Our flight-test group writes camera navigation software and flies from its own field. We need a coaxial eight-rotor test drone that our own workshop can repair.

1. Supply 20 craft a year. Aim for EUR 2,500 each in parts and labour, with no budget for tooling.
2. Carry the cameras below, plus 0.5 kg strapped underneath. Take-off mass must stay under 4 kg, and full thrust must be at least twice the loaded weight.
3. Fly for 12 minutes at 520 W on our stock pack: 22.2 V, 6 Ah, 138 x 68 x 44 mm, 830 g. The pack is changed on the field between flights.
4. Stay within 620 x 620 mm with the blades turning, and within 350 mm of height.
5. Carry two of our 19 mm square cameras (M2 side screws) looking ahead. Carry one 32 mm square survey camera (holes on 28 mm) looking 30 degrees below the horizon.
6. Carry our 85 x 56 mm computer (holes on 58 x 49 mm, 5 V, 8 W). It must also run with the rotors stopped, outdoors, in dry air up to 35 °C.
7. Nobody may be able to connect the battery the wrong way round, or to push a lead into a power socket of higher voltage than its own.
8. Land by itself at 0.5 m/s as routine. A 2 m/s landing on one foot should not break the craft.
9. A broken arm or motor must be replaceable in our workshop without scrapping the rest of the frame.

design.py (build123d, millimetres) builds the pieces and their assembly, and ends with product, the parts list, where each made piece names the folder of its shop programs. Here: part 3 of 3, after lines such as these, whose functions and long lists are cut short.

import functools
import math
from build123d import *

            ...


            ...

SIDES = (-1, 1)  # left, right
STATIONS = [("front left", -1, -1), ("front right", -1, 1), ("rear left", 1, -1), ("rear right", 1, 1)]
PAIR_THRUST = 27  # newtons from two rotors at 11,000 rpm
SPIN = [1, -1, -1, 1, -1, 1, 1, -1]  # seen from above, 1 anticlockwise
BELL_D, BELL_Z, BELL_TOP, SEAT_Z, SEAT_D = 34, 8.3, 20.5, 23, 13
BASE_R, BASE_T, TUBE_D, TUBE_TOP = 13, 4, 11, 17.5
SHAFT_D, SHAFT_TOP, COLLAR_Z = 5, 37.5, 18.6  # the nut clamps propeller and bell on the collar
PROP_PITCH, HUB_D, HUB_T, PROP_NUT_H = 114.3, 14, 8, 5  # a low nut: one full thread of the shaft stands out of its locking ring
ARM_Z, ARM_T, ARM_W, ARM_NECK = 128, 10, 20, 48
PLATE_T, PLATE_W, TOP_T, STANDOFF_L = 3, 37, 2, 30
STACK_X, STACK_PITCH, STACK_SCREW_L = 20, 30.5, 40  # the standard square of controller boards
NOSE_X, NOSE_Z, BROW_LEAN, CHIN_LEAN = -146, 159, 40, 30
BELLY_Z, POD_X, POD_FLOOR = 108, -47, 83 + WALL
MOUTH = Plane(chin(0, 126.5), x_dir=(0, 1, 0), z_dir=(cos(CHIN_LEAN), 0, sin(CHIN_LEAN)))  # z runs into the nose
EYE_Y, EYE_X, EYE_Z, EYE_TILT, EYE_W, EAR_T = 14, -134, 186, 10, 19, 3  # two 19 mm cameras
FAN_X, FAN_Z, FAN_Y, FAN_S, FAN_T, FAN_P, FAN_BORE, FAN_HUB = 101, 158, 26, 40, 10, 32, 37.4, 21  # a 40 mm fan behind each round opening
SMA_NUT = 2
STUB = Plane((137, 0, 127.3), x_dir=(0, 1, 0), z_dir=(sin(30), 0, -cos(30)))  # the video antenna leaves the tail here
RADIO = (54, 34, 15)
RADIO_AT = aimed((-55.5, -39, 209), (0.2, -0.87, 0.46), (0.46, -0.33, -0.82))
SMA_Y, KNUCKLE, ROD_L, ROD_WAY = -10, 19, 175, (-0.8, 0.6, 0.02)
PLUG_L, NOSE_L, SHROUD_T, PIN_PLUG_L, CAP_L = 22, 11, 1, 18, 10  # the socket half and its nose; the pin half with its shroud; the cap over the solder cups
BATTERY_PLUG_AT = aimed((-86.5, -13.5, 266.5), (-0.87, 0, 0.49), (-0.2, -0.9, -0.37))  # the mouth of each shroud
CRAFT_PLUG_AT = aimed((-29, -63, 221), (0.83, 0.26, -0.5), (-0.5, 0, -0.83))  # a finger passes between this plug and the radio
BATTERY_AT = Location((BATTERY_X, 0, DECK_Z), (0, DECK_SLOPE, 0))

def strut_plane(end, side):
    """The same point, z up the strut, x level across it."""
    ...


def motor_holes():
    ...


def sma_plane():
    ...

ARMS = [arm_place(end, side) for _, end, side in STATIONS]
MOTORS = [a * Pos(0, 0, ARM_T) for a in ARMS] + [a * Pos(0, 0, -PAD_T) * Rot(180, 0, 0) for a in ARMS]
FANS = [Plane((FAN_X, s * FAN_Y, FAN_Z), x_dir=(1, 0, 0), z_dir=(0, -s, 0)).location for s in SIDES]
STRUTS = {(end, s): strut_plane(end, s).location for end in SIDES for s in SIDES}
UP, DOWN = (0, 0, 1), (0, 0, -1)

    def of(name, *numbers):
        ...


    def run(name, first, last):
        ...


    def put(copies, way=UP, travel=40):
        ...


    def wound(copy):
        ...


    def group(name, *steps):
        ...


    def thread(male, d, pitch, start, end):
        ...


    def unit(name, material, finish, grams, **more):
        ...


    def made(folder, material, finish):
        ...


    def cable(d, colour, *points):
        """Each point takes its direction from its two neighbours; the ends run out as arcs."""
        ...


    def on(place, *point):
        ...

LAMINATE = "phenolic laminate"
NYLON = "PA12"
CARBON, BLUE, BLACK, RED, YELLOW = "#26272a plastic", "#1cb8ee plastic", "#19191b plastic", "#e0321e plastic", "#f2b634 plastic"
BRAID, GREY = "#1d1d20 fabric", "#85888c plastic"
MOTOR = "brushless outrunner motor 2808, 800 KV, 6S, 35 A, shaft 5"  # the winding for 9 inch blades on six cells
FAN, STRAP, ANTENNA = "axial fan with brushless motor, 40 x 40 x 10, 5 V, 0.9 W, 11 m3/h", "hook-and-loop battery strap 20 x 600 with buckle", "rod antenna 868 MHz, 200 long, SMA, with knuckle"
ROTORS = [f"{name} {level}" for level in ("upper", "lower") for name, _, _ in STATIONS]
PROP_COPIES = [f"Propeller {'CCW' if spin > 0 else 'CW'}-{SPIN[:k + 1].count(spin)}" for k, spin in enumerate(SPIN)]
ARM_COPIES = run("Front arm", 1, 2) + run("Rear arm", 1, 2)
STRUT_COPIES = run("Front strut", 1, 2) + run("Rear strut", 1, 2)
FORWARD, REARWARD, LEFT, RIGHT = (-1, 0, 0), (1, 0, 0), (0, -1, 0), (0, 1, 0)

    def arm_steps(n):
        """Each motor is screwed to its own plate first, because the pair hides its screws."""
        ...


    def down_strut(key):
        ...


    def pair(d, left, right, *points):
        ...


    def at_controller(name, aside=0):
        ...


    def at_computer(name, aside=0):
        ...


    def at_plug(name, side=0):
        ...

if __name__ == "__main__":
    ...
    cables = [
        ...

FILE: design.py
        cable(1.4, BLACK, at_plug("J4", 1), (26, -21, 193), (10, -21, 194), (-3, -22.5, 195), (-6.5, -31, 198), (-7, -40, 199), (-14, -45, 194), (-22, -49, 189), (-28, -51.7, 189.4)),
        cable(1.4, RED, at_plug("J5", -1), (24, 18, 194), (5, 8, 200), (-18, 0, 201), (-34, -2, 197), at_computer("supply", -1.25)),  # computer: 5 V
        cable(1.4, BLACK, at_plug("J5", 1), (25, 19.5, 195.5), (5, 10, 200), (-18, 2, 201), (-34, 0, 197), at_computer("supply", 1.25)),
        *pair(1.6, BLACK, BLACK, at_plug("J6"), (48, -22, 194), (62, -23, 199), (80, -22, 193), (88, -21, 178)),  # fans, two cores each
        cable(1.6, BLACK, at_plug("J8"), (61, -18, 193), (76, -12, 195), (92, -8, 178), (98, -6, 150), (96, -5, 136), (102, -5, 129)),  # video transmitter: 12 V, two cores
        cable(1.5, GREY, at_computer("video"), (-26, -7, 196), (-12, -3, 206), (20, 6, 207), (55, 11, 201), (80, 9, 193), (94, 7, 174), (98, 6, 150), (96, 5, 136), (102, 5, 129)),  # its video signal
        cable(1.8, BLACK, (108, 5, 132.5), (108, 9, 155), (117, 8, 177), (131, 2, 179), (133, -6, 165), (126, -4, 150), on(STUB, 0, 0, -10.5)),  # its antenna: long enough to be plugged outside the tail
        cable(1.8, BLACK, (-89.5, 0, 148.3), (-84, 8, 152), (-86, 23, 158), (-89, 32, 170), (-86, 32, 182), (-74, 25, 188), (-55, 23.5, 193), (-41, 15, 197), (-31, 8, 193), at_computer("survey camera")),  # survey camera
        cable(1, BLACK, (-124.2, -14, 184.3), (-115, -18, 184), (-104, -23, 186), (-75, -23, 186), (-48, -22, 191), (-34, -20, 192), at_computer("left camera")),  # pilot cameras
        cable(1, BLACK, (-124.2, 14, 184.3), (-115, 18, 184), (-104, 22, 186), (-75, 22, 185), (-48, 22, 188), (-34, 20, 191), at_computer("right camera")),
        cable(1.8, RED, (143.5, -46.3, 25), (149, -44, 28), (151, -45, 35), (148, -48, 41), (125, -50, 56), (111, -43, 69), (88, -39, 74), (63, -43, 78), (37, -44, 84),
              (19, -44, 94), (12, -40, 105), (9, -33, 114), (2, -23, 118), (-22, -12, 117), (-45, -6, 119), (-52, -5, 133), (-46, -6, 149), (-26, 1, 158), (-8, 16, 163), (2, 24, 173),
              (10, 26.5, 186), (8, 21.5, 193), (3, 16.5, 190), at_controller("receiver", 1)),  # receiver on the rear strut: 5 V
        cable(1.8, BLACK, (142, -46.3, 26.3), (148, -44, 30), (149, -44, 36), (144, -47, 43), (125, -48, 56), (109, -38, 71), (88, -37, 74), (63, -41, 79), (37, -42, 85),
              (21, -43, 95), (14, -40, 105), (11, -33, 113), (2, -21, 117), (-22, -10, 117), (-45, -4, 119), (-52, -3, 133), (-46, -4, 149), (-27, 3, 158), (-9.5, 17.5, 163), (0, 25, 173),
              (8, 28, 186), (6, 23, 194), (1, 17, 190.5), at_controller("receiver", -1)),  # its screened signal lead
        cable(1.2, BLACK, (140, -50.5, 27), (136, -43, 23), (130, -29, 19), (124, -10, 20)),  # its aerial
        cable(1.6, BLACK, at_computer("aerials", -2), (-36, 13, 191), (-24, 19, 192), (-14, 22, 185), (-12, 22, 174), (-19, 20, 164), (-36, 13, 157), (-52, 6, 146), (-55, 6, 128), (-40, 11, 117), (-15, 16, 118),
              (5, 26, 119), (10, 33, 113), (8, 42, 104), (-8, 55, 95), (-34, 60, 99), (-50, 62, 84), (-63, 70, 64), (-74, 78, 45), (-83, 89, 33), (-95, 96, 27), (-106, 100, 22)),  # two aerials of the computer's wireless link
        cable(1.6, BLACK, at_computer("aerials", 2), (-36, 16.5, 190), (-24, 21.5, 191), (-14, 24, 185), (-12, 24.5, 174), (-19, 22.5, 164), (-36, 15, 157), (-52, 8, 146), (-55, 8, 128), (-40, 13, 117), (-15, 18, 116),
              (7, 25, 118), (12, 33, 113), (10, 42, 104), (-8, 57, 94), (-34, 60, 97), (-49, 64, 83), (-61, 75, 64), (-73, 79, 45), (-75, 87, 33), (-57, 83, 18), (-30, 80, 14), (-4, 80, 14), (2, 78, 14)),
    ]

    product = {
        "name": "Coaxial eight-rotor test drone",
        "yearly": 20,
        "pieces": {
            "Bottom plate": made("bottom_plate", LAMINATE, CARBON),
            "Middle plate": made("middle_plate", LAMINATE, CARBON),
            "Top plate": made("top_plate", LAMINATE, CARBON),
            "Centre key": made("centre_key", LAMINATE, CARBON),

            "Front arm": made("front_arm", LAMINATE, CARBON),
            "Rear arm": made("rear_arm", LAMINATE, CARBON),
            "Motor plate": made("motor_plate", LAMINATE, CARBON),
            "Front strut": made("front_strut", "FR4", CARBON),  # glass-fibre epoxy tube
            "Rear strut": made("rear_strut", "FR4", CARBON),
            "Nose shell": made("nose_shell", NYLON, BLUE),
            "Camera housing": made("camera_housing", NYLON, "#2a6b4c plastic"),
            "Camera cup": made("camera_cup", "PETG", BLACK),
            "Tail shell": made("tail_shell", NYLON, BLUE),
            "Battery tray": made("battery_tray", NYLON, BLUE),
            "Socket bracket": made("socket_bracket", NYLON, BLACK),
            "Capacitor cradle": made("capacitor_cradle", NYLON, BLACK),
            "Belly": made("belly", NYLON, BLUE),
            "Landing frame": made("landing_frame", NYLON, BLUE),
            "Battery pad": made("battery_pad", "rubber EPDM", "black rubber"),
            "Power board": made("power_board", "FR4", "#1f5c35 plastic"),
            "Motor base": unit(MOTOR, "aluminium 7075", "black anodised", 5, threads=[thread(False, 3, 0.5, (x, y, 0), (x, y, BASE_T)) for x, y in motor_holes()]),
            "Motor stator": unit(MOTOR, "electrical steel", "dark grey paint", 16),
            "Motor winding": unit(MOTOR, "copper", "#6b3018 paint", 12),
            "Motor bearing": unit(MOTOR, "bearing steel", "steel", 0.4),
            "Motor bell": unit(MOTOR, "aluminium, steel and neodymium", "black anodised", 17),
            "Motor shaft": unit(MOTOR, "titanium alloy", "steel", 3.2, threads=[thread(True, 5, 0.8, (0, 0, SEAT_Z), (0, 0, SHAFT_TOP))]),
            "Motor clip": unit(MOTOR, "spring steel", "blackened steel", 0.2),
            "Propeller CCW": unit("propeller 9 x 4.5, three blades, anticlockwise, bore 5", "PA6-GF30", "#38393d plastic", 10),
            "Propeller CW": unit("propeller 9 x 4.5, three blades, clockwise, bore 5", "PA6-GF30", "#38393d plastic", 10),
            "Propeller nut": unit("low flanged nylon-insert lock nut M5", "steel", "zinc steel", 1.4, threads=[thread(False, 5, 0.8, (0, 0, 0), (0, 0, PROP_NUT_H))]),
            "Motor screw": {"bought": "ISO7380 M3x8"},
            "Frame screw": {"bought": "ISO7380 M3x8"},
            "Fan screw": {"bought": "ISO7380 M3x20", "finish": "blackened steel"},
            "Cover screw": {"bought": "ISO4762 M3x12", "finish": "blackened steel"},
            "Arm bolt": {"bought": "ISO4762 M3x20", "finish": "zinc steel"},
            "Post bolt": {"bought": "ISO4762 M3x25"},
            "Stack screw": unit("socket cap screw M3 x 40, fully threaded", "steel", "blackened steel", 2.2, threads=[thread(True, 3, 0.5, (0, 0, 0), (0, 0, -STACK_SCREW_L))]),
            "Damper screw": {"bought": "ISO7380 M3x16"},
            "Tray screw": {"bought": "ISO4762 M3x35"},
            "Board screw": {"bought": "ISO4762 M2.5x10"},
            "Small screw": {"bought": "ISO4762 M2x6", "finish": "blackened steel"},
            "Housing screw": {"bought": "ISO4762 M2x8", "finish": "blackened steel"},
            "Tapping screw": {"bought": "TAPPING 2.2x6.5"},
            "Lock nut": {"bought": "ISO10511 M3", "finish": "blackened steel"},
            "Press nut": {"bought": "CLINCH M3"},
            "Board nut": {"bought": "CLINCH M2.5"},
            "Insert": {"bought": "INSERT M2x4"},
            "Strut pin": {"bought": "ISO2338 2x14"},
            "Standoff": unit("aluminium round spacer M3 x 30, threaded, outside 6", "aluminium", "black anodised", 1.8, threads=[thread(False, 3, 0.5, (0, 0, 0), (0, 0, STANDOFF_L))]),
            "Board spacer": unit("round spacer M2.5 x 5, bore 2.7, outside 5, nylon", "PA6", "white plastic", 0.1),
            "Short spacer": unit("round spacer M3 x 3, bore 3.2, outside 6, nylon", "PA6", "white plastic", 0.1),
            "Long spacer": unit("round spacer M3 x 10, bore 3.2, outside 6, nylon", "PA6", "white plastic", 0.2),
            "Damper": unit("silicone anti-vibration grommet M3, 6 x 6.6, for a 4 mm hole in a 1.6 mm board", "silicone", "black rubber", 0.15, flexible=True),
            "Speed controller": unit("four-channel brushless speed controller 4 x 55 A, 3 to 6S, with supply current sensor and limiter, holes 30.5", "FR4", "#20242b plastic", 19),
            "Capacitor": unit("low-ESR electrolytic capacitor 680 uF 35 V, 10 x 20", "aluminium", BLACK, 2.5),
            "Flight controller": unit("flight controller with gyro and barometer, eight motor outputs, nine JST SH sockets, supply on solder pads, 3 to 6S, 2 W, holes 30.5", "FR4", "#20242b plastic", 9),
            "Computer": unit("compute module on carrier board 85 x 56, USB and serial on JST GH sockets, supply on JST XH, 5 V 8 W", "FR4", "#2c7a43 plastic", 46),
            "Heat sink": unit("heat sink 55 x 40 x 15 with thermal tape, 4 K/W", "aluminium", "black anodised", 35),
            "Pilot camera": unit("camera module 19 x 19 with M12 lens, 5 V 0.6 W", "ABS", BLACK, 8,
                                 threads=[thread(False, 2, 0.4, (0, s * EYE_W / 2, 0), (0, s * (EYE_W / 2 - 4), 0)) for s in SIDES]),
            "Survey camera": unit("USB camera module 32 x 32, global shutter, M12 lens, 5 V 1 W", "FR4", BLACK, 12),
            "Range sensor": unit("laser range sensor module, 2 degree beam, 5 V 0.5 W", "FR4", BLACK, 4),
            "Satellite receiver": unit("satellite receiver module 20 x 20, 5 V 0.2 W", "FR4", "#3a3a36 plastic", 8),
            "Compass": unit("three-axis compass module 16 x 16, 5 V 0.01 W", "FR4", "#20242b plastic", 1.5),
            "Video transmitter": unit("video transmitter module 5.8 GHz, 12 V 3 W", "aluminium", "black anodised", 7),
            "Antenna socket": unit("SMA bulkhead socket", "brass", "brass", 3, threads=[thread(True, 6.35, 0.706, (0, 0, -1), (0, 0, 6 + SMA_NUT))]),
            "Socket nut": unit("SMA panel nut 1/4-36", "brass", "brass", 0.4, threads=[thread(False, 6.35, 0.706, (0, 0, 0), (0, 0, SMA_NUT))]),
            "Video antenna": unit("stub antenna 5.8 GHz, SMA", "ABS", BLACK, 7, threads=[thread(False, 6.35, 0.706, (0, 0, 0), (0, 0, 7))]),
            "Receiver": unit("remote-control receiver module in shrink sleeve, 5 V 0.3 W", "FR4", BLACK, 1.5),
            "Fan frame": unit(FAN, "PBT-GF30", BLACK, 9.9),
            "Fan rotor": unit(FAN, "PBT-GF30", "dark grey plastic", 6.8),
            "Battery": unit("lithium polymer battery pack 6S, 22.2 V, 6 Ah, 45 C, with balance lead", "lithium cells in foil", "#c3c6cb plastic", 830),
            "Cell alarm": unit("cell voltage monitor and alarm for 6S", "ABS", "#8d9399 plastic", 7),
            "Balance plug": unit("JST XH plug, seven poles", "PA6", "white plastic", 1),
            "Power plug": unit("XT90-S anti-spark plug, keyed, with cap, 90 A, 180 A burst", "PA6", YELLOW, 9),
            "Lead plug": unit("XT90 pin plug with keyed shroud and cap, 90 A, 180 A burst", "PA6", YELLOW, 7),
            "Power socket": unit("XT90 pin plug with keyed shroud, 90 A, 180 A burst", "PA6", YELLOW, 6),
            "Radio": unit("data radio module 868 MHz in finned case, 12 V 4 W, XT30 and SMA", "aluminium", "black anodised", 48,
                          threads=[thread(True, 6.35, 0.706, (-RADIO[0] / 2 - 2, SMA_Y, RADIO[2] / 2), (-RADIO[0] / 2 - 8, SMA_Y, RADIO[2] / 2))]),
            "Radio plug": unit("XT30 plug, 15 A", "PA6", YELLOW, 1),
            "Antenna nut": unit(ANTENNA, "brass", "nickel", 4, threads=[thread(False, 6.35, 0.706, (0, 0, 0), (0, 0, 6.5))]),
            "Rod antenna": unit(ANTENNA, "TPE on wire", "#252628 plastic", 15),
            "Strap": unit(STRAP, "fabric", "#4cc3e6 fabric", 9, flexible=True),
            "Strap tab": unit(STRAP, "fabric", "#2b2b30 fabric", 0.6, flexible=True),
            "Buckle": unit(STRAP, "acetal (POM)", BLACK, 1),
            "Arm tape": unit("cloth harness tape 25 wide", "fabric", "#2f3034 fabric", 0.5, flexible=True),
            "Front tie": unit("cable tie 4.8 x 430, nylon, 220 N", "PA6", BLACK, 2.7, flexible=True),
            "Rear tie": unit("cable tie 4.8 x 430, nylon, 220 N", "PA6", BLACK, 2.7, flexible=True),
            "Radio tie": unit("cable tie 4.8 x 500, nylon, 220 N", "PA6", BLACK, 3.1, flexible=True),
            "Plug strap": unit("hook-and-loop strap 10 x 200", "fabric", "#4cc3e6 fabric", 1.6, flexible=True),
            "Strut tie": unit("cable tie 2.5 x 100, nylon, 80 N", "PA6", BLACK, 0.15, flexible=True),
            "Receiver tie": unit("cable tie 2.5 x 100, nylon, 80 N", "PA6", BLACK, 0.15, flexible=True),
            "Rail tie": unit("cable tie 2.5 x 100, nylon, 80 N", "PA6", BLACK, 0.15, flexible=True),
        },
        "bodies": {
            "frame": ["Bottom plate-1"],
            **{name: [f"Motor bell-{k + 1}", f"Motor shaft-{k + 1}", f"Motor clip-{k + 1}", PROP_COPIES[k], f"Propeller nut-{k + 1}"] for k, name in enumerate(ROTORS)},
            "left fan": ["Fan rotor-1"], "right fan": ["Fan rotor-2"],
        },
        "joins": [
            # the nuts are the knurled broaching kind, for laminates, and each screw draws its nut onto the plate; the knurl is not drawn
            *[[copy, "Bottom plate-1", "press"] for copy in run("Press nut", 1, 12)],
            *[[copy, "Middle plate-1", "press"] for copy in run("Press nut", 13, 24)],
            *[[copy, "Top plate-1", "press"] for copy in run("Press nut", 25, 32) + run("Board nut", 1, 8)],
            *[[copy, "Nose shell-1", "press"] for copy in run("Insert", 1, 7)],  # knurled, and set in hot
            *[[copy, other, "glue"] for copy in STRUT_COPIES for other in ("Belly-1", "Landing frame-1")],  # epoxy
            *[[f"Strut pin-{n}", f"Front strut-{n}", "glue"] for n in (1, 2)],
            *[[f"Capacitor-{n}", f"Speed controller-{n}", "solder"] for n in (1, 2)],
            *[[f"Capacitor-{n}", "Capacitor cradle-1", "glue"] for n in (1, 2)],  # neutral silicone
            ["Power socket-1", "Socket bracket-1", "glue"],  # epoxy
            # the heat sink sits on thermal tape; satellite receiver, compass and video transmitter on double-sided tape
            ["Heat sink-1", "Computer-1", "glue"], ["Satellite receiver-1", "Nose shell-1", "glue"], ["Compass-1", "Nose shell-1", "glue"], ["Video transmitter-1", "Tail shell-1", "glue"],
            *[[copy, "Battery tray-1", "glue"] for copy in run("Battery pad", 1, 2)],
            # the four plugs hold by their sprung contacts, and are pulled apart by hand
            ["Power plug-2", "Power socket-1", "press"], ["Lead plug-1", "Power plug-1", "press"], ["Radio plug-1", "Radio-1", "press"], ["Balance plug-1", "Cell alarm-1", "press"],
            ["Rod antenna-1", "Antenna nut-1", "crimp"],  # as sold: the nut turns on the antenna until it is tight, and the knuckle stays where it is set
            *[["Strap-1", other, "tie"] for other in ("Battery-1", "Cell alarm-1", "Belly-1")],  # drawn tight through its buckle and closed by hook and loop
            ["Rear tie-1", "Battery tray-1", "tie"],
            *[["Radio tie-1", other, "tie"] for other in ("Radio-1", "Nose shell-1")],
            *[["Plug strap-1", other, "tie"] for other in ("Power plug-1", "Rod antenna-1")],
            *[["Receiver tie-1", other, "tie"] for other in ("Receiver-1", "Rear strut-1")],
            ["Front tie-1", "Battery tray-1", "tie"], ["Strut tie-1", "Rear strut-1", "tie"], ["Strut tie-2", "Front strut-2", "tie"], ["Rail tie-1", "Landing frame-1", "tie"],
            *[[f"Arm tape-{k + 1}", copy, "glue"] for k, copy in enumerate(ARM_COPIES)],  # self-adhesive
        ],
        "joints": [
            *[{"name": name, "type": "hinge", "on": "frame", "moves": name, "at": on(m, 0, 0, TUBE_TOP / 2), "axis": UP} for name, m in zip(ROTORS, MOTORS)],
            *[{"name": name, "type": "hinge", "on": "frame", "moves": name, "at": on(f, 0, 0, FAN_T / 2), "axis": RIGHT} for name, f in zip(("left fan", "right fan"), FANS)],
        ],
        "drives": [
            *[{"joint": name, "by": [f"Motor stator-{k + 1}", f"Motor bell-{k + 1}"], "rated": 0.15, "peak": 0.25, "speed": 66000, "brake": False} for k, name in enumerate(ROTORS)],
            *[{"joint": name, "by": [f"Fan frame-{n}", f"Fan rotor-{n}"], "rated": 0.0004, "peak": 0.001, "speed": 36000, "brake": False} for n, name in ((1, "left fan"), (2, "right fan"))],
        ],
        "tools": [{"on": "Belly-1", "at": [0, 0, BELLY_Z], "payload_kg": 0.5}],  # the strapped load, taken at the craft's centre; midway between its two loops it hangs 27 further back
        "balances": True,
        "cables": cables,
        # Every screw in a metal thread that has no lock nut gets threadlocker. The stack screws stay half a turn slack until the four arms are in.
        # The heavy leads and the motors' leads are soldered before the shells go on. Each shell is wired on the bench and slides on with its leads hanging out;
        # they are plugged in from above, as is the radio's, before the tray closes the top. Wiring has no step here
        "order": [
            *[step for n in (1, 2, 3, 4) for step in arm_steps(n)],
            group("middle deck", {"put": ["Middle plate-1"]}, put(run("Press nut", 13, 22)), put(run("Press nut", 23, 24), DOWN), put(run("Standoff", 1, 4)), put(run("Frame screw", 1, 4), DOWN)),
            group("flight controller", {"put": ["Flight controller-1"]}, put(run("Damper", 1, 4), UP, 10)),
            group("top deck", {"put": ["Top plate-1"]}, put(run("Press nut", 25, 28) + run("Board nut", 1, 8), DOWN), put(run("Press nut", 29, 32)), put(run("Damper screw", 1, 4), DOWN),
                  put("@flight controller"), put(run("Lock nut", 23, 26))),
            group("inlet", {"put": ["Socket bracket-1"]}, put("Power socket-1", -CRAFT_PLUG_AT.z_dir, 20)),
            group("survey camera", {"put": ["Camera cup-1"]}, put("Survey camera-1", MOUTH.z_dir), put(run("Tapping screw", 1, 4), MOUTH.z_dir)),
            group("nose", {"put": ["Nose shell-1"]}, put(run("Insert", 1, 2), FORWARD), put(run("Insert", 3, 4), UP, 12), put(run("Insert", 5, 7), -MOUTH.z_dir),
                  put("Satellite receiver-1", REARWARD, 110), {"put": ["Compass-1"], "path": [[0, 0, 45], [110, 0, 0]]},
                  put("@survey camera", -MOUTH.z_dir, 70), put(run("Small screw", 3, 5), -MOUTH.z_dir),
                  put(run("Pilot camera", 1, 2), FORWARD), put("Small screw-6", LEFT), put("Small screw-7", RIGHT),
                  put("Camera housing-1", (-cos(BROW_LEAN), 0, sin(BROW_LEAN)), 60), put(run("Housing screw", 1, 2), FORWARD), put(run("Small screw", 1, 2), UP, 15)),
            group("tail", {"put": ["Tail shell-1"]}, put("Antenna socket-1", -STUB.z_dir, 14), put("Socket nut-1", STUB.z_dir), put("Video antenna-1", STUB.z_dir), put("Video transmitter-1", FORWARD, 130),
                  put(["Fan frame-1", "Fan rotor-1"], FORWARD, 130), put(["Fan frame-2", "Fan rotor-2"], FORWARD, 130),
                  put("Fan screw-1", LEFT), put("Fan screw-2", RIGHT), put("Lock nut-17", RIGHT, 8), put("Lock nut-18", LEFT, 8)),
            group("gear", {"put": ["Belly-1"]}, put("Range sensor-1"), put(run("Tapping screw", 5, 6)),
                  put("Front strut-1", down_strut((-1, -1))), put("Landing frame-1", down_strut((-1, -1)), 60),
                  *[put(copy, down_strut(key), 185) for copy, key in list(zip(STRUT_COPIES, STRUTS))[1:]],
                  *[put(f"Strut pin-{k + 1}", strut_plane(-1, s).x_dir * s) for k, s in enumerate(SIDES)]),
            group("radio", {"put": ["Radio-1"]}, put(["Antenna nut-1", "Rod antenna-1"], sma_plane().z_dir), put("Radio plug-1", RADIO_AT.x_dir)),
            {"put": ["Bottom plate-1"]}, put(run("Press nut", 1, 12)), put("Centre key-1"), put("@middle deck"), put(run("Stack screw", 1, 4), DOWN, 50),
            *[step for n, bolts in enumerate(((17, 19), (18, 20), (21,), (22,)), 1) for step in (put(f"@arm {n}", -ARMS[n - 1].x_axis.direction, 70), put(of("Arm bolt", *bolts), DOWN))],
            put(run("Standoff", 5, 6)), put(run("Post bolt", 1, 2), DOWN),
            put(run("Short spacer", 1, 4)), put("Speed controller-1"), put("Capacitor-1"), put(run("Long spacer", 1, 4)), put("Speed controller-2"), put("Capacitor-2"), put(run("Lock nut", 19, 22)),
            put("Capacitor cradle-1", REARWARD), put(run("Frame screw", 13, 14)),
            *[wound(copy) for copy in run("Arm tape", 1, 4)],
            put("@top deck"), put(run("Frame screw", 5, 8)),
            put(run("Board spacer", 1, 8)), put(["Computer-1", "Power board-1"]), put(run("Board screw", 1, 8)), put("Heat sink-1"), put("@inlet"), put(run("Frame screw", 11, 12)),
            put("@gear", DOWN, 60), put(run("Cover screw", 3, 10), DOWN),
            put("@nose", FORWARD, 130), put(run("Cover screw", 1, 2), DOWN),
            put("@tail", REARWARD, 150), put(run("Frame screw", 9, 10), DOWN),
            put("Battery tray-1", UP, 70), put(run("Tray screw", 1, 4), UP, 70), wound("Front tie-1"), wound("Rear tie-1"), put(run("Battery pad", 1, 2)),
            put("Receiver-1", strut_plane(1, -1).x_dir, 30), wound("Receiver tie-1"), wound("Strut tie-1"), wound("Strut tie-2"), wound("Rail tie-1"),
            put("@radio", (RADIO_AT.z_dir + Vector(FORWARD)).normalized(), 60), wound("Radio tie-1"),
            put("Battery-1", UP, 60), put("Cell alarm-1"), put("Balance plug-1", -BATTERY_AT.x_axis.direction, 12),
            put("Buckle-1", LEFT, 20), {"put": ["Strap-1", "Strap tab-1"], "in_place": "wound"},
            put("Power plug-1"), wound("Plug strap-1"), put("Lead plug-1", BATTERY_PLUG_AT.z_dir),
            put(PROP_COPIES[:4], UP, 30), put(run("Propeller nut", 1, 4), UP, 20),
            *[{"put": [copy], "path": [[0, 0, -16], [0, side * 160, 0]]} for copy, (_, _, side) in zip(PROP_COPIES[4:], STATIONS)], put(run("Propeller nut", 5, 8), DOWN, 20),
            put("Power plug-2", -CRAFT_PLUG_AT.z_dir, NOSE_L + 3),
        ],
        "show": [
            {"move": {**{name: 360 * spin for name, spin in zip(ROTORS, SPIN)}, "left fan": 720, "right fan": -720}, "seconds": 2},
            {"move": {**{name: 3240 * spin for name, spin in zip(ROTORS, SPIN)}, "left fan": 3600, "right fan": -3600}, "seconds": 4, "steady": True},
        ],
        "spec": {
            "grams": 2700,
            "volts": 22.2, "watts": 520, "run_hours": 0.2,
            "loads": [{"on": copy, "newtons": PAIR_THRUST, "way": UP, "at": on(a, 0, 0, ARM_T)} for copy, a in zip(ARM_COPIES, ARMS)],
        },
    }
